Hi, we want our own automatic doner robot: it roasts a cone of meat on an upright spit with four electric heaters and slices the meat by itself. The customers are kebab chains that run the machines and pay for every repair, so their own technician has to be able to get the drives and wear parts anywhere and swap them. Plan on 150 machines a year, at a build cost of no more than 6,500 euros.

Cones weigh up to 60 kg and are up to 420 mm across. The machine should slice at least 450 mm of the cone's height, with one full cut in 3 seconds or less. The cook must be able to change the slice thickness over at least 4 mm. The heat has to keep browning the meat as the cone shrinks. Sliced meat should stay warm, around 65 °C, and there must be room for 2 litres of fat. Whatever touches meat or catches fat should come off by hand for the nightly wash.

It stands on a counter with 800 mm of width, 1,150 mm from the front edge to the wall and an extractor hood 1,300 mm above. Include anything that moves or tilts in those sizes. Keep it under 140 kg. The shops have a 400 V three-phase 16 A socket and an ordinary 230 V one, and the whole machine may draw 6.8 kW. It works in heat, steam and fat spray all day. It needs to pass CE machine safety and food contact rules: the knife can't run with its guard off, and nothing may drop when the power fails.

The designer's answer:

**What the cone asks for**

1. **Working height.** At about 1.05 kg/L, 60 kg of meat is 57 L. A cone 420 mm across at the top and 300 at the foot needs about 556 mm of height for that. I allow 568 mm, from the meat plate at 349 mm above the counter to the top socket at 917. Looser meat fits with a thicker foot: 420 mm wide throughout, the cone would hold 79 L. My load cases are 60 kg on the spit, 20 N of meat pressing on the head, and 5 N of drag at the knife's edge. The last two are assumptions to be measured.

2. **The knife moves, the spit stays.** A column travels toward the spit, and an arm rises and falls on it. Moving the spit instead would shift about 66 kg of swaying meat and spit, and the cooker would have to follow. Column and arm come to about 36 kg (estimate). A bought six-axis arm would take much of the 6,500 euros, and a shop technician couldn't repair it. The column stands left of the trays, so the cook's side stays free and the feed rails lie under a cover.

**Reaching the meat without crushing a hand**

3. **Feed.** The stroke is 220 mm and brings the edge from 237 to 17 mm off the spit axis. Two 20 mm rails with four blocks carry the column.
   - Need: 20 N from the meat plus 36 kg × 1 m/s² = 56 N.
   - Available: 110 N continuous after 20 N of friction.
   - At stall, 0.6 N m on a 20 mm lead gives 2π × 0.6 / 0.020 × 0.9 − 20 = 150 N. A 5 mm lead would push with over 600 N, and the gap behind the column closes to 25 mm. So the lead is steep.

4. **Lift.** The stroke is 600 mm, of which 540 is used over the meat plate. At 250 mm/s and 2 m/s² a cut takes 2.3 s. A screw of 5 mm lead would have to turn at 3,000 rpm, where a stepper is weak, so a 15 mm toothed belt drives it.
   - Need: 10 kg (estimate) × (9.81 + 2) + 5 = 123 N. Available: 200 N.
   - The 2 N m motor brake holds 2 × 3 / 0.0191 = 314 N through the 3:1 gearbox, against 98 N of weight.
   - The blocks stand 130 mm apart. With all the weight taken at the blade, its sideways lever loads them with 98 × 310 / 130 = 234 N each.

5. **Column stiffness.** The blade hangs 310 mm beside the lift rail, so 20 N twists the column with 6.2 N m. The 5 mm folded spine is an open section with a twist constant near 7,800 mm⁴. A 30 × 30 × 3 tube welded to it adds 59,000, which leaves about 0.3 mm of twist at the blade. This is still to be measured.

**Turning 60 kg**

6. **Spit drive.** A thrust bearing carries the meat. The shaft floats 1 mm each way in the worm gearbox, so the gearbox takes no weight.
   - Need: 5 N × 0.21 m, plus ½ × 60 kg × 0.21² × 2.1 rad/s² = 2.8 N m to reach 10 rpm in half a second, together 4 N m. Available: 15 N m.
   - The cup sits on two 10 mm balls in radial grooves, which ride out at about 18 N m under 66 kg of meat and spit (647 N × 15 mm × 1.83, friction aside). A jam should slip there and spare the gears, but a friction of only 0.1 raises the value to 23 N m, past the motor's 20 N m peak. The grooves must become shallower; by how much has to be worked out and tested.
   - The 12 mm square bar sees 25 N × 571 / 4 / 288 = 12 MPa. A jam at 20 N m adds 56 MPa of shear, together 97 MPa, and 304 yields at 190.

**Cutting an even slice**

7. **Knife.** A 140 × 2 mm disc in hardened 420 steel runs at 3,000 rpm. Drag needs 5 N × 0.070 = 0.35 N m, and the motor gives 0.38, or 1 N m for moments. Seal friction may use up that thin margin, taken to keep the head light. Drag and friction must be measured, and a stronger motor go in if they pass 0.38 N m together.

8. **Following the surface.** A sprung feeler under the blade touches the meat with its knee. Its 40° swing reads about 11 mm of depth, and the controller steers the feed by it. The whole knife unit slides 5 mm on its saddle, 1 mm per turn of a knob.

**Heat that follows the cone**

9. **Cooker.** Four 1.5 kW zones stand behind one glass-ceramic pane, each with its own switch. Two zones share a phase: 3,000 / 230 = 13.0 A, inside the 16 A socket. A fixed cooker would be left far behind by a shrinking cone, so a lead screw brings it 80 mm forward, with the glass 6 mm from the plate. It tilts up to 10° to match the cone's side.

**Fat, slices and washing**

10. **Trays.** Slices land on a lid, or with the lid off on a strainer. Fat runs into the pan below, which holds 343 × 312 × 24 mm = 2.57 L up to the strainer. A 150 W mat in a drawer heats an aluminium plate 0.5 mm under the pan. The spit's tip socket slides up 60 mm, which leaves 37 mm to lift the cup off its balls.

**Stopping safely, and repairs**

11. **Guarding.** Taking off the blade cover, which carries a coded magnet, or pressing the stop button drops the contactor. That cuts all four drives and closes the lift brake. Button and guard switch have two contacts each, on a pair of wires each, one before the contactor's coil and one after it: with a single pair, one short in a moving lead would keep the drives on.

12. **Bought parts.** Steppers, drivers, rails, belts, gearboxes and bearings are catalogue types. Motor leads end in M12 plugs, and those that move run in energy chains that open along their length. Supplies, drivers and main board sit on one panel behind a lift-off door, and a hatch opens to the feed motor.

**Making 150 a year**

- Covers, trays, cabinet and cooker: 304 sheet, mostly of 1 to 4 mm, laser-cut, folded and welded. No dedicated tools, which suits the volume and the cost. Large parts are split where a fold can't close them.
- Feed beam: 10 mm plate. Seats for the feed rails and screw supports are milled 2 mm deep in one set-up, and tapped after welding.
- Carriages and spindle housing: milled aluminium, lighter to move.
- Spit shaft, hub, cup foot, pins and spindle: turned 304. The spit's bearing housing: turned aluminium.
- Knife: laser-cut with 0.25 mm of stock, hardened, then ground.
- Cable guard and cooker glide: acetal.

**Assembly**

1. Weld the chassis with the beam clamped on its seats; add tray box and feet.
2. Fit the spit drive, then feed rails, screw and motor.
3. Build the column on the bench and bolt it to the carriage.
4. Build arm and head, bolt them on, then close the column.
5. Bolt on the cabinet and its wired panel.
6. Fit drawer, rear tray and cooker.
7. Add spit, top arm and meat plate. Pan, rim and lid go in last, as the cook takes them out.

**Check against the brief**

- 60 kg cone: met by calculation for height, drive and bar, missed for the hub. The two drive balls press on its soft 304 with about 325 N each, which makes some 3,100 MPa at the contact, and 304 dents from about 300. Hardened seats must go in under the balls, and be tested. 420 mm across: met, the edge starts at 474 mm diameter.
- 450 mm cut height: met, 516 mm.
- Cut in 3 s: met by calculation, 2.3 s, if the knife's drag and seal friction stay within the motor's 0.38 N m.
- Thickness range of 4 mm: met, 5 mm.
- Browning as the cone shrinks, and meat at 65 °C: to be tested. The glass stops 221 mm from the spit's axis, so the last meat may brown slowly.
- 2 L of fat: met, just over 2.5 L.
- Off by hand: missed for the knife, which needs keys, and for the feed cover, the cooker's glass and wings, the guard plate behind the knife and a small deflector under the arm, which have screws. Wings and deflector must get thumb screws, those of the wings with a shoulder and fixed plain nuts, as fingers can't turn a screw in the present lock nuts, and the wings must come free of the pressed-in pins that catch them; how has to be worked out. The others bare an edge, drives or heaters, so may they keep their tools?
- Width 800: missed. It is 724 with everything shut, but 848 with the warming drawer drawn out 200 mm, and more with the cabinet's door open. The drawer needs a stop at 100 mm, which makes 748; its parts have to be worked out. The door lifts off without swinging, but no arm reaches its lock through the 52 mm left, so repairs need a trolley of the counter's height to draw the machine onto. Depth 1,150: met, about 960 upright with the heater cord's bow, and 1,015 with the cooker back and fully tilted. Height 1,300: met, about 1,141 with the arm up.
- 140 kg: 126 kg without the screen, which has 14 kg left; to be checked.
- 6.8 kW: to be measured with everything on at once. 6.0 for heat, 48 V × 6 A = 0.29 for the drives and 0.15 for the warmer make 6.44, before losses and the 24 V controls. Elements of 1.6 kW would make 6.84, so the cooker does with 6% less heat. The 0.36 left must cover losses, controls and the knife's peaks.
- Heat, steam and fat spray all day: not shown. Vents are hooded and fans filtered, but the column's slot is open to what lies inside. The temperatures in column and cabinet have to be worked out, and the spray tested.
- Knife off with its guard, nothing dropping: provided for; run-down time and brake to be tested. Food contact: to be tested. CE machine safety: missed, as the stop circuit hangs on one contactor and nothing monitors it, the knife's working edge stays open to reach, and the lift can press with 400 N. A second contactor must go in series, and a safety relay must monitor both contactors and the switches' contacts. The two need about 68 mm of the cabinet's rail, where 66 are free, so the panel's layout has to be worked out. An interlocked screen, locked until the knife stands and taken off by hand for the wash, must enclose knife, arm and column, with the column's controls moved outside it; its room has to be worked out.
- Parts available anywhere: met for gearboxes, rails and bearings; to be checked for the motors with their M12 sockets, for the lift belt's 1,820 mm length and for the heater elements, whose zones must be redrawn if no catalogue has that shape; missed for the knife, which is our own part, and for the feed screw, whose ends are machined to order. Both must become catalogue parts, the screw with finished ends and the same 20 mm lead; the knife's size, and so the head's, has to be worked out.
- 6,500 euros: not costed; parts and work must be priced before release. Sheet work without tools, catalogue steppers and the simple two-slide layout serve it.

Weak spots I accept:
- The last 52 mm above the plate are cut by hand, because the feeler hangs below the blade.
- The gap behind the column narrows to 17 mm at the idler's bolt, so the 150 N limit needs proving and the screen must shut it off too.
- The rail seats aren't skimmed after welding; check their flatness before the rails go on.
- The spit's slip torque falls as the meat is used up.
- For the cooker's last 20 mm forward, the left wing must be opened.

To the buyer: the model below doesn't have the hub's hardened seats, the cup's shallower grooves, the drawer's stop, the wings and deflector that come off by hand, the screen, the second contactor with its safety relay, the catalogue knife and the catalogue feed screw yet. We can't release it until they are all in, its cost is shown to keep within 6,500 euros and the tests named above are passed, those of screen and stop circuit with the new knife.

design.py (build123d, millimetres) builds the pieces and their assembly, and ends with product, the parts list, where each made piece names the folder of its shop programs. Part 1 of 7:

FILE: design.py
"""Wide-cut doner robot with four electric heaters. The spit stands on the origin; the operator is at -y."""

import math
from collections import Counter
from functools import cache, wraps

from build123d import *


# Sheet gauges
THIN, SKIN, STOUT, PLATE = 1, 1.5, 2, 3
CLEAR = {3: 3.4, 4: 4.5, 5: 5.5, 6: 6.6, 8: 9}
PITCH = {3: 0.5, 4: 0.7, 5: 0.8, 6: 1, 8: 1.25, 10: 1.5, 12: 1.75, 16: 1.5, 20: 1.5}
CLINCH_HOLE = {3: 4.2, 4: 5.4, 5: 6.4}
EDGE_BREAK, RELIEF_EDGE, TAB_EDGE = 0.25, 20, 9  # the break on cut edges, and the length from which they get it: as a rule, and where tabs stand free

# Strokes
FEED_STROKE, LIFT_STROKE, COOKER_STROKE, COOKER_TILT = 220, 600, 80, 10
THINNER, THICKER, FEELER_SWING, PULL_STROKE = 2, 3, 40, 8

# Chassis
BEAM_L, BEAM_R, BEAM_REAR, BEAM_TOP = -224, -216, 425, 260
BEAM_RAW, SEAT_W = BEAM_R - 10, 24  # the plate as rolled; BEAM_L is the floor of the seats milled into it
TUBE_W, TUBE_H, TUBE_WALL = 40, 30, 2
FRAME_LOW = 75
FRAME_TOP = FRAME_LOW + TUBE_H
RAIL_X, RAIL_FRONT, RAIL_REAR = 191, -2, 400
CROSS_FRONT_Y, CROSS_REAR_Y, CROSS_REAR_L = 82, 380, -400
DECK_TOP = FRAME_TOP + 4
FEET = [(155, CROSS_FRONT_Y - 6), (155, CROSS_REAR_Y), (-360, CROSS_REAR_Y), ((BEAM_RAW + BEAM_R) / 2, -215)]
BOSS_D, BOSS_H = 20, 26
POST_AT = (-340, CROSS_REAR_Y)

# Profile guides, size 20
GUIDE_W, GUIDE_H, GUIDE_PITCH, GUIDE_SEAT = 20, 17.5, 60, 9
BLOCK_W, BLOCK_L, BLOCK_H, BLOCK_HOLES = 44, 77, 30, (36, 32)

# Steppers, NEMA 23
STEPPER_W, STEPPER_HOLES, STEPPER_PILOT, STEPPER_FLANGE, STEPPER_SHAFT, SHAFT_FLAT = 57, 47.14, 38.1, 5, 8, 3.5
FEED_MOTOR_L, LIFT_MOTOR_L, SPIT_MOTOR_L = 75, 135, 98
SOCKET_L, PLUG_D, PLUG_L = 8, 15, 32  # IEC 61076-2 M12
MOTOR_SOCKET, ENCODER_SOCKET, BRAKE_SOCKET = (0, -12), (-18, 0), (0, 12)

# X feed, with a 16 x 20 ball screw in BK12 and BF12 supports. The gap behind the column is open, so the lead is steep:
# the stalled motor pushes with 150 N at most, and a hand can push the column back
FEED_RAIL_Z, FEED_RAIL_Y, FEED_RAIL_L = (122, 228), -70, 460
FEED_BLOCK_Y = (-255, -100)
FEED_LEAD, SCREW_X, SCREW_Z = 20, BEAM_L - 25, 175
NUT_Y, NUT_L, NUT_HOUSING_L, NUT_HOLES, NUT_WAY = -85, 56, 40, (24, 40), 64
BUFFER_L = 12
FREE_END_Y = NUT_Y - NUT_L / 2 - BUFFER_L
FIXED_END_Y = NUT_Y + NUT_L / 2 + FEED_STROKE + BUFFER_L
FREE_HOLES, FIXED_HOLES, SUPPORT_SEAT = (0, 46), (13, 46), 31  # BF12, BK12
FEED_MOTOR_Y, FEED_PLATE_T = 268, 6
CARRIAGE_L, CARRIAGE_FLOOR, CARRIAGE_R = -281, SCREW_X - 20, BEAM_L - BLOCK_H
CARRIAGE_Y, CARRIAGE_Z = (-300, -60), (100, 250)
FEED_SWITCH_Z, FEED_FLAG_Y, FLAG_GAP = 90, -180, 3
FEED_SWITCHES = [(FEED_FLAG_Y + feed, FEED_SWITCH_Z) for feed in (0, FEED_STROKE)]
FEED_FLAG_SCREWS = [(-267, FEED_FLAG_Y + dy) for dy in (-7, 7)]
SWITCH_HOLES, SWITCH_T = 10, 8
COVER_L, COVER_TOP, APRON_END = -269, 268, 145
COVER_SCREWS = [(-20, 248), (50, 248)]
END_SCREW = (-249, 82)

# Column
COL_L, COL_R, COL_FRONT, COL_BACK, COL_LOW, COL_TOP = -396, -279, -316, -175, 58, 990
COL_MID = (COL_L + COL_R) / 2
SLOT_Y, SHIELD_LOW = -240, 274
SPINE_T = 5
SPINE_FACE = COL_BACK - SPINE_T
COLUMN_BOLTS = [(y, z) for y in (-290, -228) for z in FEED_RAIL_Z]
SHELL_SIDE_SCREWS = [(-204, z) for z in (150, 420, 690, 960)]
SHELL_FOOT_SCREWS = [(COL_MID - 30, 70), (COL_MID + 42, 70)]
LIP_SCREWS = [(-248, z) for z in (297, 620, 880)]
CAP_SCREWS = [(-383, -305), (-383, -217), (-357, -190), (-280, -188), (-226, -210), (-294, -305)]
CAP_BOLTS = [(-292, -283), (-292, -236)]
VENT_AT = (-354, -290)
LIFT_RAIL_X, LIFT_RAIL_Z, LIFT_RAIL_L = -310, 560, 820
LIFT_BLOCK_Z = (798, 928)
LIFT_FACE = SPINE_FACE - BLOCK_H
LIFT_PLATE_L, LIFT_PLATE_T, TONGUE_LOW, TONGUE_T = -348, 10, 880, 10
LIFT_RATIO, LIFT_PULLEY_D = 3, 24 * 5 / math.pi  # HTD 5M, 24 teeth
BELT_X, BELT_Y, BELT_W, BELT_T, PULLEY_Z, IDLER_Z = -357, -196, 15, 3, 100, 950
GEARBOX_PCD, GEARBOX_L = 52, 52
CLAMP_Z = 863
CLAMP_SCREWS = [(-329, CLAMP_Z - 12), (-329, CLAMP_Z + 12)]
TONGUE_SCREWS = [(x, z) for x in (-338, LIFT_RAIL_X) for z in (890, 958)]
LIFT_SWITCHES = [(BELT_X, CLAMP_Z), (BELT_X, CLAMP_Z - LIFT_STROKE)]
PLATE_LIFT = 540  # from here down the flag covers the lower switch: the feeler is 10 above the meat plate
FLAG_SCREWS = [(LIFT_FACE - LIFT_PLATE_T / 2, CLAMP_Z + dz) for dz in (-55, 0)]
SPINE_R, SPINE_TUBE_X, SPINE_TUBE, SPINE_TUBE_WALL = -248, -269, 30, 3
SPINE_TUBE_AT, SPINE_TUBE_FACE = (SPINE_TUBE_X, SPINE_FACE - SPINE_TUBE / 2), SPINE_FACE - SPINE_TUBE
STRIP_W, STRIP_CORNER = 30, (SPINE_TUBE_X + SPINE_TUBE / 2 + PLATE, SPINE_TUBE_FACE - PLATE)
STRIP_SCREWS = [(SPINE_TUBE_X, z) for z in (340, 630, 920)]
BUFFER_AT, SHELF_Z, SHELF_TOP = (-263, -226), 272, 278
DUCT_TOP, DUCT_END = 236, 80
COLUMN_FAN_AT, COLUMN_FAN_HOLES = (-264, 720), 50
COLUMN_WAY, COLUMN_WAY_SIZE = (-311, 100), (22, 52)

# Energy chains, 15 high, which open along their length
CHAIN_H, CHAIN_END_L, CHAIN_HOLES = 15, 25, 12
FEED_CHAIN_W, FEED_CHAIN_X, FEED_CHAIN_Y, CHAIN_SHELF_Y = 38, -306, (155, 35), (70, 230)  # y: where it leaves its fixed and its moving end
FEED_CHAIN_Z = (FRAME_LOW + CHAIN_H / 2, DUCT_TOP - SKIN - CHAIN_H / 2)
FEED_CHAIN_SCREWS = [[(FEED_CHAIN_X, y + (CHAIN_END_L + side * CHAIN_HOLES) / 2) for side in (-1, 1)] for y in FEED_CHAIN_Y]
LIFT_CHAIN_W, LIFT_CHAIN_R, LIFT_CHAIN_Y, LIFT_CHAIN_Z = 30, 38, -258, (555, 855)
LIFT_CHAIN_X = [COL_L + SKIN + SPINE_T + PLATE + CHAIN_H / 2 + across for across in (0, 2 * LIFT_CHAIN_R)]
LIFT_CHAIN_SCREWS = [[(LIFT_CHAIN_Y, z + (CHAIN_END_L + side * CHAIN_HOLES) / 2) for side in (-1, 1)] for z in LIFT_CHAIN_Z]
CABLE_GUARD_X, CABLE_GUARD_Z, CABLE_GUARD_H, CABLE_ROOM = (-296, -276), (922, 954), 8, 6.5
CABLE_GUARD_SCREWS = [(-290, CABLE_GUARD_Z[0] - 7), (-290, CABLE_GUARD_Z[1] + 7)]

# Controls on the column
POD_W, POD_FRONT, POD_LOW, POD_TOP = 125, -375, 625, 816
POD_SCREWS = [(COL_MID + dx, -328) for dx in (-45, 45)]
SCREEN_Z, SCREEN_CUT, SCREEN_CLIP_X = 714, (93, 119), 52  # Omron NB3Q cut-out
POD_WAY = (COL_MID, SCREEN_Z - 40)
KEYPAD_Z, KEY_D, KEY_PEGS = 870, 15, 9
KEYS = [(COL_MID + side * dx, KEYPAD_Z + dz) for dx, dz in ((17.5, 23.5), (14.5, 0), (11, -23.5)) for side in (-1, 1)]
LAMPS = [(x - 11, z + 5) for x, z in KEYS]
KEY_BOARD, KEY_BOARD_HOLES, KEY_STANDOFF = (70, 96), (50, 84), 8
KEY_PLUGS = {"column": (-9, -41), "screen": (9, -41), "sensor": (0, 41), "lift top": (-13, 41), "lift foot": (13, 41), "fan": (-28, -28)}
STOP_AT = (-371, 173)

# Arm and yoke
ARM_LOW, ARM_TOP, ARM_FRONT = 909, 967, -337
ARM_BACK = LIFT_FACE - LIFT_PLATE_T
ARM_ROOT, ARM_BEND_X = (-275, -283), -158
YOKE_LOW, YOKE_BACK, YOKE_L, YOKE_R, CHEEK_OUT = 920, -287, -126, 122, 130
CHEEK_WAY = ((ARM_FRONT + YOKE_BACK) / 2, 941)
DEFLECTOR_SCREWS = [(-60, -305), (60, -305)]
PIVOT_Y, PIVOT_Z = -246.5, 934
FEELER_HALF, FEELER_EAR, FEELER_LEAN = 111, 32, FEELER_SWING / 2
FEELER_LEG, LEG_LEAN, FEELER_SKID, SKID_LEAN, FEELER_NOTCH = 18, 30, 23, 35, 7  # at mid swing the leg leans toward the meat, the skid away
CRANK_T, FEELER_SEAT, FEELER_PLAY = 5, 5, 1.5  # the feeler sits further on its shaft than it can slide
STOP_RADIUS, STOP_D, SPRING_ARM, SPRING_POST_Y, SPRING_X = 19, 6, 18, -283, -121
SENSOR_HOLES = 30

# Knife unit, about the middle of the blade: y along the spindle, z up the blade
HEAD_AT, HEAD_TILT = (0, -254, 1009), 14
BLADE_D, BLADE_T, BLADE_BORE, BLADE_BEVEL, BLADE_PIN_R = 140, 2, 12, 8, 11.5
BLADE_STOCK = 0.25  # ground off each face, the rim and the bore after hardening
BLADE_SCREW_L, BLADE_SCREW_HEAD, BLADE_SCREW_NECK = 11.7, 2, 9
HOOD_HALF, HOOD_REAR, HOOD_SEAM, HOOD_SKIRT, HOOD_TOP = 52, -186, 44, 22, 98
SADDLE_WAY, SADDLE_Y = HOOD_HALF + 0.8, (-161, -40)
GUARD_HALF, GUARD_Y, GUARD_Z, GUARD_TOP, GUARD_CHEEK_T = 100, -10, (-32, 120), 136, 5
INTERLOCK_AT, INTERLOCK_SIZE, INTERLOCK_HOLES, INTERLOCK_T, INTERLOCK_EAR, MAGNET_T = (0, 84), (36, 16), 22, 13, 3, 10
SLIDE_LOW, SLIDE_T, SADDLE_T = -28, 4, 6
SLIDE_TOP = SLIDE_LOW + SLIDE_T
GUIDES = [(x, y) for x in (-26, 26) for y in (-125, -57)]
HOUSING_REAR, KNIFE_PLATE_Y, KNIFE_MOTOR_Z, KNIFE_BELT_Y = -45, (-78, -70), 54, -58
KNIFE_PULLEY_D = 30 * 3 / math.pi  # HTD 3M, 30 teeth
KNIFE_MOTOR_HOLES, BELT_SETTING = 36, 1.2
STAND_Y = (-184.5, -170.5)
SLIDE_SCREWS = [(x, y) for x in (-25, 25) for y in (-27, sum(KNIFE_PLATE_Y) / 2, -176.5)]
NUT_BLOCK_Y, NUT_BLOCK_TOP, NUT_BLOCK_SCREWS = (-149, -137), SLIDE_LOW + 30, [(-10, -143), (10, -143)]
KNIFE_WAY, KNIFE_WAY_SIZE, KNIFE_SOCKETS = (0, -82), (18, 34), [(-8.2, -9), (8.2, -9)]
KNIFE_LANES = {"motor": (-8.2, 6), "hall": (5, 4), "guard": (12, 5)}  # place across the saddle's grommet, and the lead's diameter
SETTING_Z, REAR_KNOB_Z, WAVE_T = -6, 19, 0.5
THICKNESS_SHANK, THICKNESS_THREAD = 52, 19
GUARD_SCREWS = [(x, z) for x in (-32, 32) for z in (-12, 14)]
HOOD_BACK_SCREWS = [(-18, -8), (18, -8)]
HOOD_SIDE_SCREWS, HOOD_SIDE_SLOT = [(-141, -9), (-42, -9)], 12
HOOD_KNOBS, HOOD_LOCK, HOOD_SLOT_LEAN = [(-146, 50), (-47, 39)], (-95, 43), 30
COVER_KNOB, COVER_PEG, COVER_DRAW = (-19, 107), (-19, -20), 15
COVER_FACE, COVER_KNEE, COVER_LOW, COVER_BEVEL = 6, 6, -30, HEAD_TILT - COOKER_TILT
SPINDLE_FLATS = 27  # for the blade key

# Spit
WORM_RATIO, WORM_OFFSET, WORM_H, WORM_PCD, WORM_INPUT = 30, 30, 63, 65, 55  # size 030 worm gearbox
HOUSING_TOP, RADIAL_Z, THRUST_Z, SEAL_Z = 158, 112, 130, 151
SHAFT_FLOAT = 1  # each way in the gearbox's hollow shaft, so that the thrust bearing alone carries the meat
HUB_D, HUB_LOW, HUB_TOP, HUB_SCREW_Z, CAP_SCREW_Z = 46, 165, 206, 173, 193.5
BALL_R, DRIVE_BALL, CENTRE_BALL = 15, 10, 8
CAP_D, CAP_LOW, CAP_KEY_D, COLLAR_BORE = 51, 187, 4.5, 56
DRIVE_LIP, CENTRE_LIP, GROOVE_DEPTH, GROOVE_L = 9.7, 7.5, 2.6, 6
POCKET_D, POCKET_ANGLE = 14, 118
CUP_D, CUP_LOW, CUP_FOOT_H = 57, 199, 32
MEAT_Z, MEAT_D, SPIT_W, SPIT_TOP, TIP_D = 346, 430, 12, 940, 10
SOCKET_D, SOCKET_LOW, SLEEVE_TOP, WING_SCREW_Z, TOP_ARM_T = 18, 917, 1030, 1016, 8
TOP_ARM_BOLTS = [(-300, 150), (-258, 132)]

# Trays
BOX_L, BOX_R, BOX_FRONT, BOX_REAR, BOX_LOW = -200, 176, -389, -60, 85
BOX_BACK = -49  # under the rear tray
BOX_SIDE_T, BOX_SIDE_TOP = 4, 146  # under the rim the side is low, so that the pan comes out level
LID_Z, LID_L, LID_R, LID_FRONT, LID_REAR = 172, -163, 165, -353, -71
RIM_Z, RIM_L, RIM_R, RIM_FRONT, RIM_KNEE, RIM_LIP_Y = 222, -224, 241, -467, 194, -319
WELL_L, WELL_R, WELL_FRONT = LID_L - 3, LID_R + 3, LID_FRONT - 3
PAN_L, PAN_R, PAN_FRONT, PAN_REAR, PAN_TOP, STRAINER_H = -174, 171, -366, -52, 168, 25  # under every drip edge
PAN_BEND, PAN_GRIP, PAN_PLAY, PAN_STOP_T = 3, 20, 1.5, 6
PAN_REAR_TOP, PAN_LIFT, PAN_DRAW = 156, 8, 18  # lifted over its stop and drawn forward, the pan's low rear wall passes under the tray's lip
RUNNER_Y, RUNNER_Z, RUNNER_END = (-337, -127), (58, 108), 190
TAB_W, TAB_H, TAB_LOW = 25, 54, 51
DRAWER_L, DRAWER_FACE, DRAWER_KNOB = -155, 200, (-308, 86)
HANDLE_HOLES = [(-238, 88), (-144, 88)]
LATCH_AT, LATCH_ARM, LEAF_T, LEAF_STAND, CATCH_SLOT = (-12, 160), 17.5, 0.4, 2.6, 2
TRAY_AT, TRAY_SLOPE, TRAY_HALF, TRAY_L = (0, -68, 174), 2.5, 160, 393
TRAY_LIP, TRAY_WING, TRAY_WING_ANGLE = 8, 70, 29  # the right wing reaches past the meat plate's rim
BEARER_X, CLEAT_Y, CLEAT_H = 70, 250, 12
OUTLET_AT, OUTLET_HOLES, OUTLET_Z = (RAIL_X, 32), 46, FRAME_LOW - 6

# Cabinet
CAB_L, CAB_R, CAB_FRONT, CAB_REAR, CAB_TOP, DOOR_L = -388, -234, 70, 410, 990, -404
CAB_FLOOR = BEAM_TOP + PLATE
HINGE_AT, HINGE_Z = (CAB_L + 4.2, CAB_FRONT - 4), (300, 955)
LOCK_AT = (374, 620)
PANEL_X, PANEL_GAP = CAB_R - SKIN - 15 - STOUT, 15
PANEL_SCREWS = [(y, z) for y in (153, 335) for z in (360, 690, 840)]
PLINTH_SCREWS = [((BEAM_RAW + BEAM_R) / 2, y) for y in (80, 110, 240, 370, 400)]
DIN_Z, DIN_SCREWS = 905, [(110, 905), (370, 905)]
BOARD_AT, BOARD_SIZE, BOARD_HOLES, BOARD_STANDOFF = (240, 770), (160, 100), (150, 90), 10
MAIN_PLUGS = {"contactor": (-52, -40), "stop": (-34, -40), "guard": (-18, -40), "supply": (21, -40), "brake": (38, -40), "fan": (56, -40),
              "feed": (-60, 40), "lift": (-40, 40), "spit": (-20, 40), "knife": (0, 40), "feed front": (19, 40), "feed rear": (35, 40), "column": (55, 40)}
DRIVER_Y, DRIVER_Z, DRIVER_HOLES = (135, 200, 265, 330), 600, 112
SUPPLY_AT, SUPPLY_HOLES, FILTER_AT, FILTER_HOLES = (235, 445), 238, (240, 335), 75
SUPPLY_SIZE = (225, 124, 41)
CAB_FAN_AT, CAB_FAN_HOLES, MAINS_AT = (-322, 420), 82.5, (-322, 300)
EARTH_SCREWS = [(-299, 355), (-299, 384)]
CLIP_SCREW, BOND_SCREWS = (-327, 533), [(-362, 978), (-396, 978)]
HATCH_AT, HATCH_SIZE, PLINTH_L = (270, 175), (170, 100), CROSS_REAR_L - PLATE
PLUG_T, PLUG_HOLES = 6, 18
PLINTH_TIES = [(CROSS_REAR_Y + side * PLUG_HOLES / 2, FRAME_LOW + TUBE_H / 2) for side in (-1, 1)]
VENT_HOOD, CAB_VENTS, COOK_VENTS = (110, 70, 16), [(-322, 850), (-322, 940)], [(-45, 340), (-45, 900), (245, 880)]
FLOOR_WAY, FLOOR_WAY_SIZE, BEAM_WAY, PLUGS_AT = (-320, 320), (94, 40), (230, 95), [(-230, 430), (-150, 425)]

# Cooker
COOK_HALF, COOK_FACE, COOK_BACK, COOK_LOW, COOK_TOP = 190, 298, 412, 279, 960
WINDOW_HALF, GLASS_HALF, GLASS_ROOM = 113, 121, 1.5
ZONE_H, ZONE_LOW, RUN_PITCH, ELEMENT_D, ELEMENT_HALF = 152, 301, 24, 11, 93
ZONE_Z = [ZONE_LOW + ZONE_H * (k + 0.5) for k in range(4)]
ZONE_TOP = ZONE_LOW + 4 * ZONE_H
GASKET_T, GASKET_SQUEEZE, GLASS_T, CARRIER_T, BOARD_T = 1.5, 0.25, 4, 27.5, 20
GLASS_Y = COOK_FACE + SKIN + GASKET_T
CARRIER_Y = GLASS_Y + GLASS_T + GASKET_T
PAN_Y = CARRIER_Y + CARRIER_T + BOARD_T
HEATER_STUDS = [(x, z) for x in (-146, 146) for z in (330, 605, 880)]
SWITCH_L, SWITCH_KNEE, SWITCH_R, SWITCH_FRONT, SWITCH_CORNER = 196, 256, 316, 290, 320
KNOB_Z = [451 + 115.5 * k for k in range(4)]
WIRE_WAYS = [(378, 400), (378, 840)]
BACK_SCREWS = [(x, z) for x in (-181, 181, 307) for z in (310, 620, 930)]
ROOF_SCREWS, BREATHER_AT = [(262, 396), (305, 355)], (283, 332)
GLAND_AT, TERMINAL_AT, TERMINAL_EARS = (250, 420), (250, 378), 52
WING_PIVOT, WING_L, WING_LIP, WING_OFFSET = (130, 286), 112, 30, 9
WING_LEFT, WING_RIGHT, WING_OPEN, WING_SHUT, WING_STOP = 27, 46, 48, -65, (19, 60)
TILT_AT, TILT_ARM, LEG_T, EAR_T = (395, 250), 60, 5, 8
LEG_L, LEG_R, CROSSBAR_AT = BEAM_R + BLOCK_H, 197, (403, 222)
COOK_RAIL_Y, COOK_RAIL_Z, COOK_RAIL_L, COOK_BLOCK_Y = 300, 130, 240, 375
ROD_X, ROD_Z, ROD_D, ROD_LEAD = 213, 142, 12, 3
ROD_NUT_L, ROD_NUT_SCREWS, GLIDE_AT, GLIDE_L = 20, [(390, 122), (390, 154)], (350, 119), 24
COLLAR_AT = RAIL_FRONT - 6
BRACKET_SCREWS = [(RAIL_X + side * PLUG_HOLES / 2, FRAME_LOW + TUBE_H / 2) for side in (-1, 1)]
RAIL_STOP_D, RAIL_STOP_H = 10, 12
RAIL_STOP_AT = (RAIL_X, GLIDE_AT[0] - GLIDE_L / 2 - COOKER_STROKE - RAIL_STOP_D / 2)

CUT = Mode.SUBTRACT
WAYS = {"x": Vector(1, 0, 0), "y": Vector(0, 1, 0), "z": Vector(0, 0, 1)}


# Features. An outline across x is given in (y, z), across y in (x, z), across z in (x, y).

def piece(make):
    """Builds a piece once, and labels it with its name."""
    @cache
    @wraps(make)
    def labelled():
        part = make()
        part.label = make.__name__[5:].replace("_", " ").capitalize()
        return part
    return labelled


def outline(points):
    """A polygon; a third number rounds that corner."""
    with BuildSketch() as sketch:
        Polygon(*[p[:2] for p in points], align=None)
        for u, v, radius in (p for p in points if len(p) > 2 and p[2]):
            fillet(sketch.vertices().sort_by_distance((u, v, 0))[0], radius)
    return sketch.sketch


def rect(u0, u1, v0, v1, r=0):
    return [(u0, v0, r), (u1, v0, r), (u1, v1, r), (u0, v1, r)]


def about(at, w, h, r=0):
    return rect(at[0] - w / 2, at[0] + w / 2, at[1] - h / 2, at[1] + h / 2, r)


def grid(at, w, h):
    return [(at[0] + i * w / 2, at[1] + j * h / 2) for i in ((-1, 1) if w else (0,)) for j in ((-1, 1) if h else (0,))]


def polar(radius, degrees, at=(0, 0)):
    return at[0] + radius * math.cos(math.radians(degrees)), at[1] + radius * math.sin(math.radians(degrees))


def circles(d, points):
    with BuildSketch() as sketch:
        with Locations(*points):
            Circle(d / 2)
    return sketch.sketch


def slots(w, length, points, turn=0):
    with BuildSketch() as sketch:
        with Locations(*points):
            SlotOverall(length, w, rotation=turn)
    return sketch.sketch


def stop_slot(pin, at, radius, start, sweep):
    """An arc 0.4 wider than its pin, whose ends stop the swing."""
    short = math.degrees(0.15 / radius)
    with BuildSketch() as sketch:
        with BuildLine(mode=Mode.PRIVATE) as middle:
            CenterArc(at, radius, start + short, sweep - 2 * short)
        SlotArc(middle.wire(), pin + 0.4)
    return sketch.sketch


def lay(plane, shape, a, b, mode=Mode.ADD):
    """Extrudes a sketch or outline from a to b above a plane."""
    sketch = outline(shape) if isinstance(shape, list) else shape
    extrude(plane.offset(a) * sketch, amount=b - a, dir=plane.z_dir, mode=mode)


def slab(axis, a, b, shape, mode=Mode.ADD):
    """Extrudes a sketch or outline from a to b along an axis."""
    a, b = sorted((-a, -b) if axis == "y" else (a, b))
    lay({"x": Plane.YZ, "y": Plane.XZ, "z": Plane.XY}[axis], shape, a, b, mode)


def pins(axis, a, b, d, points=((0, 0),)):
    slab(axis, a, b, circles(d, points))


def holes(axis, a, b, d, points=((0, 0),)):
    slab(axis, a, b, circles(d, points), CUT)


def tapped(axis, mouth, end, d, points=((0, 0),)):
    """Blind threads, drilled two pitches deeper."""
    holes(axis, mouth, end, d, points)
    holes(axis, mouth, end + math.copysign(2 * PITCH[d], end - mouth), round(d - PITCH[d] + 0.01, 1), points)


def turned(profile):
    """Revolves (radius, z) about z."""
    revolve(Plane.XZ * outline(profile), Axis.Z)


def folded(axis, a, b, line, t, r=None):
    """A folded section: one face follows the line, and the metal lies to its left."""
    r = r or t
    points = [Vector(*p) for p in line]
    runs = [(q - p).normalized() for p, q in zip(points, points[1:])]
    near, far = [], []
    for point, before, after in zip(points, [runs[0], *runs], [*runs, runs[-1]]):
        turn = before.cross(after).Z
        other = point + WAYS["z"].cross(before + after) * t / (1 + before.dot(after))
        radii = (0, 0) if abs(turn) < 1e-9 else (r + t, r) if turn > 0 else (r, r + t)
        near.append((point.X, point.Y, radii[0]))
        far.append((other.X, other.Y, radii[1]))
    slab(axis, a, b, near + far[::-1])


def flange(plane, p, q, t, shape, angle=90, r=None):
    """Bends a flange off the edge from p to q of a sheet that lies on a plane, out to the edge's right.
    shape: its length, or its outline in (along the edge, out from the bend). Gives the flange's plane."""
    r, up = r or t, plane.z_dir
    start, end = plane.from_local_coords(p), plane.from_local_coords(q)
    along = (end - start).normalized()
    hinge = Axis(start + up * (t + r), -along) if angle > 0 else Axis(start - up * r, along)
    edge = Plane(start, x_dir=along, z_dir=along.cross(up)) * outline(rect(0, (end - start).length, 0, t))
    revolve(edge, hinge, abs(angle))
    swing = Axis((0, 0, 0), hinge.direction)
    leg = Plane(hinge.position + (start - hinge.position).rotate(swing, abs(angle)), x_dir=along, z_dir=up.rotate(swing, abs(angle)))
    shape = shape if isinstance(shape, list) else rect(0, (end - start).length, 0, shape)
    lay(leg, [(s, -h, *radius) for s, h, *radius in shape], 0, t)
    return leg


def tray(plane, u0, u1, v0, v1, depth, t):
    """A floor with four walls that meet corner to corner, for welding."""
    corners = [p[:2] for p in rect(u0 + 2 * t, u1 - 2 * t, v0 + 2 * t, v1 - 2 * t)]
    lay(plane, corners, 0, t)
    for p, q in zip(corners, corners[1:] + corners[:1]):
        flange(plane, p, q, t, rect(0.2 - t, math.dist(p, q) + t - 0.2, 0, depth - 2 * t))


def brushed(blank, shortest=RELIEF_EDGE):
    """A cut piece with its square edges broken on both faces; round holes and the short edges at bend reliefs are only deburred."""
    with BuildPart() as part:
        add(blank)
        normals = {}
        for face in part.faces():
            for edge in face.edges():
                if edge.length > shortest and not edge.is_closed:
                    normals.setdefault(edge, []).append(face.normal_at(edge.position_at(0.5)))
        chamfer([edge for edge, (one, other) in normals.items() if abs(one.dot(other)) < 0.01], EDGE_BREAK)
    return part.part


def seats(way, at, points=((0, 0),)):
    """Places on a face, with z pointing the given way."""
    axis = way[1]
    spots = [{"x": (at, u, v), "y": (u, at, v), "z": (u, v, at)}[axis] for u, v in points]
    return [Location(Plane(spot, x_dir=WAYS["y" if axis == "x" else "x"], z_dir=WAYS[axis] * int(way[0] + "1"))) for spot in spots]


def seat(way, at, point=(0, 0)):
    return seats(way, at, [point])[0]


def hexagon(flats):
    return [polar(flats / math.sqrt(3), 60 * k) for k in range(6)]


def grommet(d, bore, t):
    """For a round hole in a wall that lies on z = 0, with its barb underneath."""
    r = d / 2
    turned([(bore / 2, -2), (r - 0.5, -2), (r + 0.5, 0), (r, 0), (r, t), (r + 2, t), (r + 2, t + 2), (bore / 2, t + 2)])


def engrave(plane, strokes):
    """Lines 0.4 wide and 0.3 deep, each between two points of a face."""
    for p, q in strokes:
        middle, turn = ((p[0] + q[0]) / 2, (p[1] + q[1]) / 2), math.degrees(math.atan2(q[1] - p[1], q[0] - p[0]))
        lay(plane, slots(0.4, math.dist(p, q) + 0.4, [middle], turn), -0.3, 0, CUT)


def vent_slots(places):
    """Four slots under each hood."""
    return slots(5, 90, [(x, z + 12 * k - 12) for x, z in places for k in range(4)])


def guide_holes(middle, length):
    count = int((length - 20) // GUIDE_PITCH) + 1
    return [middle + GUIDE_PITCH * (k - (count - 1) / 2) for k in range(count)]


# Hole patterns and frames that several pieces share
FEED_RAIL_HOLES = [(y, z) for z in FEED_RAIL_Z for y in guide_holes(FEED_RAIL_Y, FEED_RAIL_L)]
FEED_BLOCKS = [(y, z) for z in FEED_RAIL_Z for y in FEED_BLOCK_Y]
FEED_BLOCK_HOLES = [p for at in FEED_BLOCKS for p in grid(at, *BLOCK_HOLES)]
FEED_SWITCH_HOLES = [p for at in FEED_SWITCHES for p in grid(at, SWITCH_HOLES, 0)]
RAIL_SEATS = [(z - GUIDE_W / 2 - 2 * (z > SCREW_Z), z - GUIDE_W / 2 - 2 * (z > SCREW_Z) + SEAT_W) for z in FEED_RAIL_Z]  # the lower rail lies against its seat's edge, the upper one is set by the carriage
RAIL_SEAT_Y = [FEED_RAIL_Y + side * (FEED_RAIL_L / 2 + 10) for side in (-1, 1)]
SUPPORT_SEATS = [FREE_END_Y - 10, FIXED_END_Y + 12.5]
SUPPORT_SEAT_SIZE, SUPPORT_SCREWS = (30, 76), [p for y, pattern in zip(SUPPORT_SEATS, (FREE_HOLES, FIXED_HOLES)) for p in grid((y, SCREW_Z), *pattern)]
FEED_MOTOR_HOLES = grid((SCREW_X, SCREW_Z), STEPPER_HOLES, STEPPER_HOLES)
COOK_RAIL_HOLES = [(y, COOK_RAIL_Z) for y in guide_holes(COOK_RAIL_Y, COOK_RAIL_L)]
COOK_BLOCK_HOLES = grid((COOK_BLOCK_Y, COOK_RAIL_Z), *BLOCK_HOLES)
LIFT_RAIL_HOLES = [(LIFT_RAIL_X, z) for z in guide_holes(LIFT_RAIL_Z, LIFT_RAIL_L)]
LIFT_BLOCK_HOLES = [p for z in LIFT_BLOCK_Z for p in grid((LIFT_RAIL_X, z), *BLOCK_HOLES[::-1])]
LIFT_SWITCH_HOLES = [p for at in LIFT_SWITCHES for p in grid(at, SWITCH_HOLES, 0)]
GEARBOX_HOLES = [polar(GEARBOX_PCD / 2, 45 + 90 * k) for k in range(4)]
GEARBOX_SCREWS = [(BELT_X + u, PULLEY_Z + v) for u, v in GEARBOX_HOLES]
WORM_HOLES = [polar(WORM_PCD / 2, 45 + 90 * k) for k in range(4)]
KEY_STANDOFFS = grid((COL_MID, KEYPAD_Z), *KEY_BOARD_HOLES)
BOARD_STANDOFFS = grid(BOARD_AT, *BOARD_HOLES)
PANEL_HOLES = [*DIN_SCREWS, *[p for y in DRIVER_Y for p in grid((y, DRIVER_Z), 0, DRIVER_HOLES)], *grid(SUPPLY_AT, SUPPLY_HOLES, 0), *grid(FILTER_AT, FILTER_HOLES, 0)]
TERMINALS = [(ELEMENT_HALF - ELEMENT_D / 2, z + side * 2.5 * RUN_PITCH) for z in ZONE_Z for side in (-1, 1)]
FLOOR_LANES = [(FLOOR_WAY[0] + 10 * (lane % 8 - 3.5), FLOOR_WAY[1] + 12 * (lane // 8 - 0.5)) for lane in range(16)]
HATCH_SCREWS = grid(HATCH_AT, HATCH_SIZE[0] + 18, HATCH_SIZE[1] + 18)
OUTLET_SCREWS = grid(OUTLET_AT, 0, OUTLET_HOLES)
TERMINAL_SCREWS = grid(TERMINAL_AT, TERMINAL_EARS, 0)
TILT_BOLTS = [TILT_AT, (TILT_AT[0] - TILT_ARM, TILT_AT[1])]
FEELER_STOP = polar(STOP_RADIUS, 270 - FEELER_SWING + FEELER_LEAN, (PIVOT_Y, PIVOT_Z))
FEELER_HOOK = polar(SPRING_ARM, 90 + FEELER_LEAN, (PIVOT_Y, PIVOT_Z))
SPRING_POST = (SPRING_POST_Y, FEELER_HOOK[1])
SENSOR_SCREWS = grid((PIVOT_Y, PIVOT_Z), SENSOR_HOLES, 0)
INTERLOCK_SCREWS = grid(INTERLOCK_AT, INTERLOCK_HOLES, 0)
HEAD = Location(HEAD_AT, (HEAD_TILT, 0, 0))
SPINDLE = HEAD * seat("+y", 0)
FEELER = Location((0, PIVOT_Y, PIVOT_Z), (FEELER_LEAN, 0, 0))
TRAY = Location(TRAY_AT, (TRAY_SLOPE, 0, 0))
COLLAR_Y = -TRAY_AT[1]
KNOB_FACE = Vector(SWITCH_R - SWITCH_KNEE, SWITCH_CORNER - SWITCH_FRONT, 0).normalized()
KNOB_PLANES = [Plane(((SWITCH_KNEE + SWITCH_R) / 2, (SWITCH_FRONT + SWITCH_CORNER) / 2, z), x_dir=KNOB_FACE, z_dir=KNOB_FACE.cross(WAYS["z"])) for z in KNOB_Z]
SWITCH_SCREWS = grid((0, 0), 0, 28)
POINTER = [(0, 32), (8, 42), (4, 42), (4, 50), (-4, 50), (-4, 42), (-8, 42)]
KNOB_POINTER = list(zip(POINTER, POINTER[1:] + POINTER[:1]))
CHEEK_FACE, CHEEK_MARK = Plane.YZ.offset(CHEEK_OUT), [((-277, 955), (-277, 962))]
WING_PIVOTS = [(-WING_PIVOT[0], WING_PIVOT[1]), WING_PIVOT]
WING_STOPS = [(side * x, y) for side in (-1, 1) for x, y in [polar(*WING_STOP, WING_PIVOT)]]


# Chassis

def box_tube(axis, a, b, middle):
    at = (middle, FRAME_LOW + TUBE_H / 2)
    slab(axis, a, b, about(at, TUBE_W, TUBE_H, 2 * TUBE_WALL))
    slab(axis, a, b, about(at, TUBE_W - 2 * TUBE_WALL, TUBE_H - 2 * TUBE_WALL, TUBE_WALL), CUT)


def feed_beam_blank():
    front, bay, notch = COL_FRONT + SKIN, FEED_MOTOR_Y - FEED_PLATE_T, TUBE_W / 2 + 0.2
    with BuildPart() as part:
        slab("x", BEAM_RAW, BEAM_R, [
            (front, FRAME_LOW), (CROSS_REAR_Y - notch, FRAME_LOW), (CROSS_REAR_Y - notch, FRAME_TOP), (CROSS_REAR_Y + notch, FRAME_TOP),
            (CROSS_REAR_Y + notch, FRAME_LOW), (BEAM_REAR, FRAME_LOW, 4), (BEAM_REAR, SCREW_Z - 32, 4), (bay, SCREW_Z - 32), (bay, SCREW_Z + 32),
            (CAB_REAR, SCREW_Z + 32, 4), (CAB_REAR, BEAM_TOP, 4), (front + 12, BEAM_TOP, 4), (front + 12, 200, 4), (front, 200)])
        holes("x", BEAM_RAW, BEAM_R, 4, COVER_SCREWS)
        holes("x", BEAM_RAW, BEAM_R, 3, FEED_SWITCH_HOLES)
        holes("x", BEAM_RAW, BEAM_R, 20, [BEAM_WAY])
        tapped("z", BEAM_TOP, BEAM_TOP - 12, 5, PLINTH_SCREWS)
    return part.part


@piece
def make_feed_beam():  # the seats of rails and screw supports are milled in one set-up, lie clamped on the jig for welding, and are then tapped
    with BuildPart() as part:
        add(brushed(feed_beam_blank()))
        for low, top in RAIL_SEATS:
            slab("x", BEAM_RAW, BEAM_L, rect(*RAIL_SEAT_Y, low, top, 8), CUT)
        for y in SUPPORT_SEATS:
            slab("x", BEAM_RAW, BEAM_L, about((y, SCREW_Z), *SUPPORT_SEAT_SIZE, 8), CUT)
        holes("x", BEAM_RAW, BEAM_R, 5, FEED_RAIL_HOLES + COOK_RAIL_HOLES)
        holes("x", BEAM_RAW, BEAM_R, 6, SUPPORT_SCREWS)
    return part.part


@piece
def make_chain_shelf():
    with BuildPart() as part:
        slab("z", FRAME_LOW - 4, FRAME_LOW, rect(FEED_CHAIN_X - FEED_CHAIN_W / 2 - 1, BEAM_R - 3, *CHAIN_SHELF_Y, 4))
        holes("z", FRAME_LOW - 4, FRAME_LOW, CLEAR[3], FEED_CHAIN_SCREWS[0])
    return part.part


@piece
def make_rail_stop():  # the cooker's glide meets it with the glass 6 short of the meat plate
    with BuildPart() as part:
        pins("z", 0, RAIL_STOP_H, RAIL_STOP_D)
    return part.part


@piece
def make_feed_motor_plate():
    with BuildPart() as part:
        slab("y", FEED_MOTOR_Y - FEED_PLATE_T, FEED_MOTOR_Y, [(SCREW_X - 32, SCREW_Z - 31.8, 4), (BEAM_R, SCREW_Z - 31.8), (BEAM_R, SCREW_Z + 31.8), (SCREW_X - 32, SCREW_Z + 31.8, 4)])
        holes("y", FEED_MOTOR_Y - FEED_PLATE_T, FEED_MOTOR_Y, STEPPER_PILOT + 0.3, [(SCREW_X, SCREW_Z)])
        holes("y", FEED_MOTOR_Y - FEED_PLATE_T, FEED_MOTOR_Y, 5, FEED_MOTOR_HOLES)
    return part.part


@piece
def make_side_rail():
    with BuildPart() as part:
        box_tube("y", RAIL_FRONT, RAIL_REAR, RAIL_X)
    return part.part


@piece
def make_outlet_pad():
    with BuildPart() as part:
        slab("z", OUTLET_Z, FRAME_LOW, about(OUTLET_AT, 30, OUTLET_HOLES + 14, 3))
        holes("z", OUTLET_Z, FRAME_LOW, 4, OUTLET_SCREWS)
    return part.part


@piece
def make_beam_grommet():
    with BuildPart() as part:
        grommet(20, 16, BEAM_R - BEAM_RAW)
    return part.part


@piece
def make_front_cross_member():
    with BuildPart() as part:
        box_tube("x", BEAM_R, RAIL_X - TUBE_W / 2, CROSS_FRONT_Y)
        holes("z", FRAME_LOW, FRAME_LOW + TUBE_WALL, 11, FEET[:1])
    return part.part


@piece
def make_rear_cross_member():
    with BuildPart() as part:
        box_tube("x", CROSS_REAR_L + PLUG_T, RAIL_X - TUBE_W / 2, CROSS_REAR_Y)
        holes("z", FRAME_LOW, FRAME_LOW + TUBE_WALL, 11, FEET[1:3])
    return part.part


@piece
def make_rail_plug():
    with BuildPart() as part:
        slab("z", 0, PLUG_T, about((0, 0), TUBE_W, TUBE_H, 4))
        holes("z", 0, PLUG_T, 5, grid((0, 0), PLUG_HOLES, 0))
    return part.part


def rod_bracket(y, reach):
    left, right = RAIL_X - TUBE_W / 2, RAIL_X + TUBE_W / 2
    slab("y", y, y + 4, [(left, FRAME_LOW, 4), (right, FRAME_LOW, 4), (right, FRAME_TOP + 5, 4), (reach, ROD_Z - 14, 5), (reach, ROD_Z + 15, 8),
                         (ROD_X - 10.5, ROD_Z + 15, 4), (ROD_X - 10.5, FRAME_TOP, 2), (left, FRAME_TOP, 4)])
    holes("y", y, y + 4, ROD_D + 2, [(ROD_X, ROD_Z)])


@piece
def make_rod_bush():
    with BuildPart() as part:
        ring(ROD_D + 0.1, ROD_D + 2.05, 0, 4)
    return part.part


@piece
def make_rear_rod_bracket():
    with BuildPart() as part:
        rod_bracket(RAIL_REAR, ROD_X + 22)
    return part.part


@piece
def make_front_rod_bracket():
    with BuildPart() as part:
        rod_bracket(RAIL_FRONT - 10, ROD_X + 11)
        holes("y", RAIL_FRONT - 10, RAIL_FRONT - 6, CLEAR[5], BRACKET_SCREWS)
    return part.part


@piece
def make_deck():
    with BuildPart() as part:
        slab("z", FRAME_TOP, DECK_TOP, rect(BEAM_R, 150, BOX_BACK, CROSS_FRONT_Y + 10, 3))
        holes("z", FRAME_TOP, DECK_TOP, 55.3)
        holes("z", FRAME_TOP, DECK_TOP, CLEAR[6], WORM_HOLES)
    return part.part


def tray_bearer_blank():
    def under_tray(y):
        return y, TRAY_AT[2] + (y - TRAY_AT[1]) * math.tan(math.radians(TRAY_SLOPE))
    with BuildPart() as part:
        slab("x", -PLATE / 2, PLATE / 2, [(BOX_BACK + 5, DECK_TOP), (CROSS_FRONT_Y + 20, DECK_TOP), (CROSS_FRONT_Y + 50, 140, 10), (310, 140, 10), (CROSS_REAR_Y - 25, FRAME_TOP),
                                          (CROSS_REAR_Y + 10, FRAME_TOP), (CROSS_REAR_Y + 10, FRAME_TOP + 12, 5), under_tray(310), under_tray(BOX_BACK + 5)])
        slab("x", -PLATE, PLATE, about(under_tray(TRAY_AT[1] + CLEAT_Y), PLATE + 1.5, CLEAT_H + 2), CUT)
    return part.part


@piece
def make_tray_bearer():
    return brushed(tray_bearer_blank())


@piece
def make_foot_boss():
    with BuildPart() as part:
        turned([(5.5, 0), (BOSS_D / 2 - 1, 0), (BOSS_D / 2, 1), (BOSS_D / 2, BOSS_H), (5.25, BOSS_H), (5.25, BOSS_H - 10), (5, BOSS_H - 10), (5, 0.5)])
    return part.part


@piece
def make_plinth_post():
    with BuildPart() as part:
        pins("z", 0, BEAM_TOP - FRAME_TOP, BOSS_D)
        tapped("z", BEAM_TOP - FRAME_TOP, BEAM_TOP - FRAME_TOP - 14, 6)
    return part.part


@piece
def make_foot():
    with BuildPart() as part:
        turned([(0, 0), (21, 0), (21, 6, 2), (9, 20), (0, 20)])
        slab("z", 20, 26, hexagon(14))
        pins("z", 26, FRAME_LOW - 4, 10)
    return part.part


def feed_end_plate_blank():
    with BuildPart() as part:
        slab("y", COL_FRONT, COL_FRONT + SKIN, [(COVER_L + 2, 49, 2), (BOX_L, 49, 2), (BOX_L, 204), (-233, 204, 2), (-233, 243, 2), (BEAM_R - 0.5, 251),
                                                (BEAM_R - 0.5, COVER_TOP - SKIN, 2), (COVER_L + 2, COVER_TOP - SKIN, 2)])
        holes("y", COL_FRONT, COL_FRONT + SKIN, CLEAR[5], [END_SCREW])
    return part.part


@piece
def make_feed_end_plate():
    return brushed(feed_end_plate_blank())


def feed_cover_blank():
    """Its apron runs on beside the cabinet, and sheds the meat plate's fat into the trays."""
    wall = BEAM_R + SKIN
    apron = [(-159.5, 209), (-163, 220), (wall, 231)]
    with BuildPart() as part:
        folded("y", COL_FRONT, CAB_FRONT - 1, [*apron, (wall, COVER_TOP), (COVER_L, COVER_TOP), (COVER_L, COVER_TOP - 14)], SKIN)
        folded("y", CAB_FRONT - 1, APRON_END, [*apron, (wall, BEAM_TOP - 4)], SKIN)
        holes("x", BEAM_R, wall, CLEAR[4], COVER_SCREWS)
    return part.part


@piece
def make_feed_cover():
    return brushed(feed_cover_blank())


# Trays

RIM_FRONT_RUN = math.hypot(WELL_FRONT - RIM_FRONT, RIM_Z - LID_Z)
RIM_RIGHT_RUN = math.hypot(RIM_R - WELL_R, RIM_Z - LID_Z)
RIM_LEFT_RUN = math.hypot(WELL_L - RIM_L, RIM_Z - RIM_KNEE)
LEFT_SLOPE = Plane((WELL_L, 0, RIM_KNEE), x_dir=(0, -1, 0), z_dir=(RIM_KNEE - RIM_Z, 0, RIM_L - WELL_L))
KNEE = (RIM_KNEE - LID_Z) / (RIM_Z - LID_Z)
KNEE_Y = WELL_FRONT + KNEE * (RIM_FRONT - WELL_FRONT)
FRONT_WALL_TOP = LID_Z + ((WELL_FRONT - BOX_FRONT - SKIN) * (RIM_Z - LID_Z) - SKIN * RIM_FRONT_RUN) / (WELL_FRONT - RIM_FRONT)
RIGHT_WALL_TOP = LID_Z + ((BOX_R - BOX_SIDE_T - WELL_R) * (RIM_Z - LID_Z) - SKIN * RIM_RIGHT_RUN) / (RIM_R - WELL_R)
LEFT_WALL_TOP = RIM_KNEE + ((WELL_L - BOX_L - SKIN) * (RIM_Z - RIM_KNEE) - SKIN * RIM_LEFT_RUN) / (WELL_L - RIM_L)


def tray_box_blank():
    with BuildPart() as part:
        folded("z", BOX_LOW, RIGHT_WALL_TOP, [(BOX_L, BOX_BACK), (BOX_L, BOX_FRONT), (BOX_R, BOX_FRONT)], SKIN)
        slab("y", BOX_FRONT, BOX_FRONT + SKIN, rect(BOX_L + 5, BOX_R - 5, RIGHT_WALL_TOP, FRONT_WALL_TOP))
        slab("x", BOX_L, BOX_L + SKIN, rect(BOX_FRONT + 5, BOX_BACK, RIGHT_WALL_TOP, LEFT_WALL_TOP))
        holes("y", BOX_FRONT, BOX_FRONT + SKIN, CLEAR[3], grid(LATCH_AT, 10, 0))
    return part.part


@piece
def make_tray_box():
    return brushed(tray_box_blank())

def box_side_blank():
    """A girder from the side rail to the box's front corner, which carries the runners' right ends."""
    front, (near, far), root = BOX_FRONT + SKIN, (RUNNER_Y[0] - 0.2, RUNNER_Y[1] + 0.2), CROSS_FRONT_Y + TUBE_W / 2
    with BuildPart() as part:
        slab("x", BOX_R - BOX_SIDE_T, BOX_R, [
            (front, BOX_LOW), (near, BOX_LOW), (near, RUNNER_Z[1]), (far, RUNNER_Z[1]), (far, BOX_LOW), (BOX_BACK, BOX_LOW), (BOX_BACK, FRAME_TOP, 1),
            (root, FRAME_TOP), (root, FRAME_TOP + 10, 3), (BOX_BACK + 2, RIGHT_WALL_TOP, 3), (BOX_REAR - 5, RIGHT_WALL_TOP), (BOX_REAR - 5, BOX_SIDE_TOP, 1), (front, BOX_SIDE_TOP)])
    return part.part


@piece
def make_box_side():
    return brushed(box_side_blank())


def tray_box_back_blank():
    with BuildPart() as part:
        slab("y", BOX_BACK - SKIN, BOX_BACK, rect(BOX_L + SKIN, BOX_R - BOX_SIDE_T, BOX_LOW, LID_Z - SKIN))
    return part.part


@piece
def make_tray_box_back():
    return brushed(tray_box_back_blank())


def front_rim_blank():
    slope = Plane((0, WELL_FRONT, LID_Z), x_dir=(1, 0, 0), z_dir=(0, LID_Z - RIM_Z, RIM_FRONT - WELL_FRONT))
    with BuildPart() as part:
        lay(slope, [(WELL_L, 0), (WELL_R, 0), (RIM_R, RIM_FRONT_RUN, 3), (RIM_L, RIM_FRONT_RUN, 3), (WELL_L, KNEE * RIM_FRONT_RUN)], 0, SKIN)
    return part.part


@piece
def make_front_rim():
    return brushed(front_rim_blank())


def right_rim_blank():
    slope = Plane((WELL_R, 0, LID_Z), x_dir=(0, 1, 0), z_dir=(RIM_Z - LID_Z, 0, WELL_R - RIM_R))
    with BuildPart() as part:
        lay(slope, [(WELL_FRONT, 0), (BOX_REAR, 0), (BOX_REAR, RIM_RIGHT_RUN), (RIM_FRONT, RIM_RIGHT_RUN, 3)], 0, SKIN)
        flange(slope, (BOX_REAR, 0), (BOX_REAR, RIM_RIGHT_RUN), SKIN, [(0, 0), (RIM_RIGHT_RUN, 0), (RIM_RIGHT_RUN, 9, 4), (0, 9, 4)], -90)
    return part.part


@piece
def make_right_rim():
    return brushed(right_rim_blank())


def left_rim_blank():
    angle = 90 - math.degrees(math.atan2(RIM_Z - RIM_KNEE, WELL_L - RIM_L))
    back, rear, narrow = 2 * SKIN * math.tan(math.radians(angle / 2)), -BOX_REAR + SKIN, 38
    with BuildPart() as part:
        lay(LEFT_SLOPE, [(rear, back), (-KNEE_Y - 2, back), (-KNEE_Y + 2, back), (-RIM_FRONT, RIM_LEFT_RUN, 3), (-RIM_LIP_Y, RIM_LEFT_RUN), (-RIM_LIP_Y, narrow), (rear, narrow)], 0, SKIN)
        run, drop = -KNEE_Y - 2 - rear, RIM_KNEE - LID_Z - back
        flange(LEFT_SLOPE, (rear, back), (-KNEE_Y - 2, back), SKIN, [(0, 0), (run, 0), (-WELL_FRONT - rear, drop), (0, drop)], angle)
    return part.part


@piece
def make_left_rim():
    return brushed(left_rim_blank())


@piece
def make_rim_lip():
    across = Plane(LEFT_SLOPE.from_local_coords((-RIM_LIP_Y, 0)), x_dir=LEFT_SLOPE.y_dir, z_dir=LEFT_SLOPE.x_dir)
    with BuildPart() as part:
        lay(across, [(8, 0), (RIM_LEFT_RUN, 0), (RIM_LEFT_RUN, -10, 4), (8, -10, 4)], 0, SKIN)
    return part.part


@piece
def make_rim_tab():  # the rim lies loose on the box, and the catch snaps into this tab
    top = FRONT_WALL_TOP + SKIN * (RIM_Z - LID_Z) / (WELL_FRONT - RIM_FRONT)
    with BuildPart() as part:
        slab("y", BOX_FRONT - SKIN, BOX_FRONT, rect(LATCH_AT[0] - 15, LATCH_AT[0] + 15, LATCH_AT[1] + LATCH_ARM - 4, top, 1))
        slab("y", BOX_FRONT - SKIN, BOX_FRONT, about((LATCH_AT[0], LATCH_AT[1] + LATCH_ARM), 24, CATCH_SLOT, 0.5), CUT)
    return part.part


@piece
def make_pan_stop():  # its front leg keeps the pan back under the rear tray's lip
    left, right, front, back, w = PAN_L - 2, 100, BOX_FRONT + SKIN, PAN_FRONT - PAN_PLAY, 10
    with BuildPart() as part:
        slab("z", RUNNER_Z[1], RUNNER_Z[1] + PAN_STOP_T, [(left - w, front), (right, front), (right, back, 4), (left, back, 1), (left, RUNNER_Y[1], 2), (left - w, RUNNER_Y[1], 2)])
    return part.part


def runner_blank():
    low, top = RUNNER_Z
    with BuildPart() as part:
        folded("x", BOX_L + SKIN, RUNNER_END, [(20, top), (0, top), (0, low), (20, low)], SKIN)
    return part.part


@piece
def make_runner():
    return brushed(runner_blank())


@piece
def make_drawer_stop():
    front, rear = RUNNER_Y
    low = RUNNER_Z[0]
    with BuildPart() as part:
        slab("x", DRAWER_L - SKIN, DRAWER_L, [(front + 22, low - 10, 2), (rear - 22, low - 10, 2), (rear - 22, low + SKIN), (rear - SKIN, low + SKIN, 2), (rear - SKIN, 100, 2),
                                              (front + SKIN, 100, 2), (front + SKIN, low + SKIN, 2), (front + 22, low + SKIN)])
    return part.part


@piece
def make_runner_tab():
    """One stands beside the drawer, one under the rim shuts the box's corner, and two on the guard lie flush in the lower hood's sides."""
    with BuildPart() as part:
        slab("x", 0, SKIN, rect(-TAB_W, 0, 0, TAB_H, 1))
    return part.part


DRAWER_Y, DRAWER_LOW, DRAWER_H = (RUNNER_Y[0] + 3, RUNNER_Y[1] - 3), RUNNER_Z[0] + SKIN, 45
WARMER_AT, DRAWER_WAY, DRAWER_EARTH = (115, -200), (165, -180), (165, -215)
DRAWER_TOP, DRAWER_LEDGE = DRAWER_LOW + DRAWER_H, 30
HOT_PLATE_SCREWS = [(x, y) for x in (-140, 0, 140) for y in (DRAWER_Y[0] + 24.5, DRAWER_Y[1] - 24.5)]
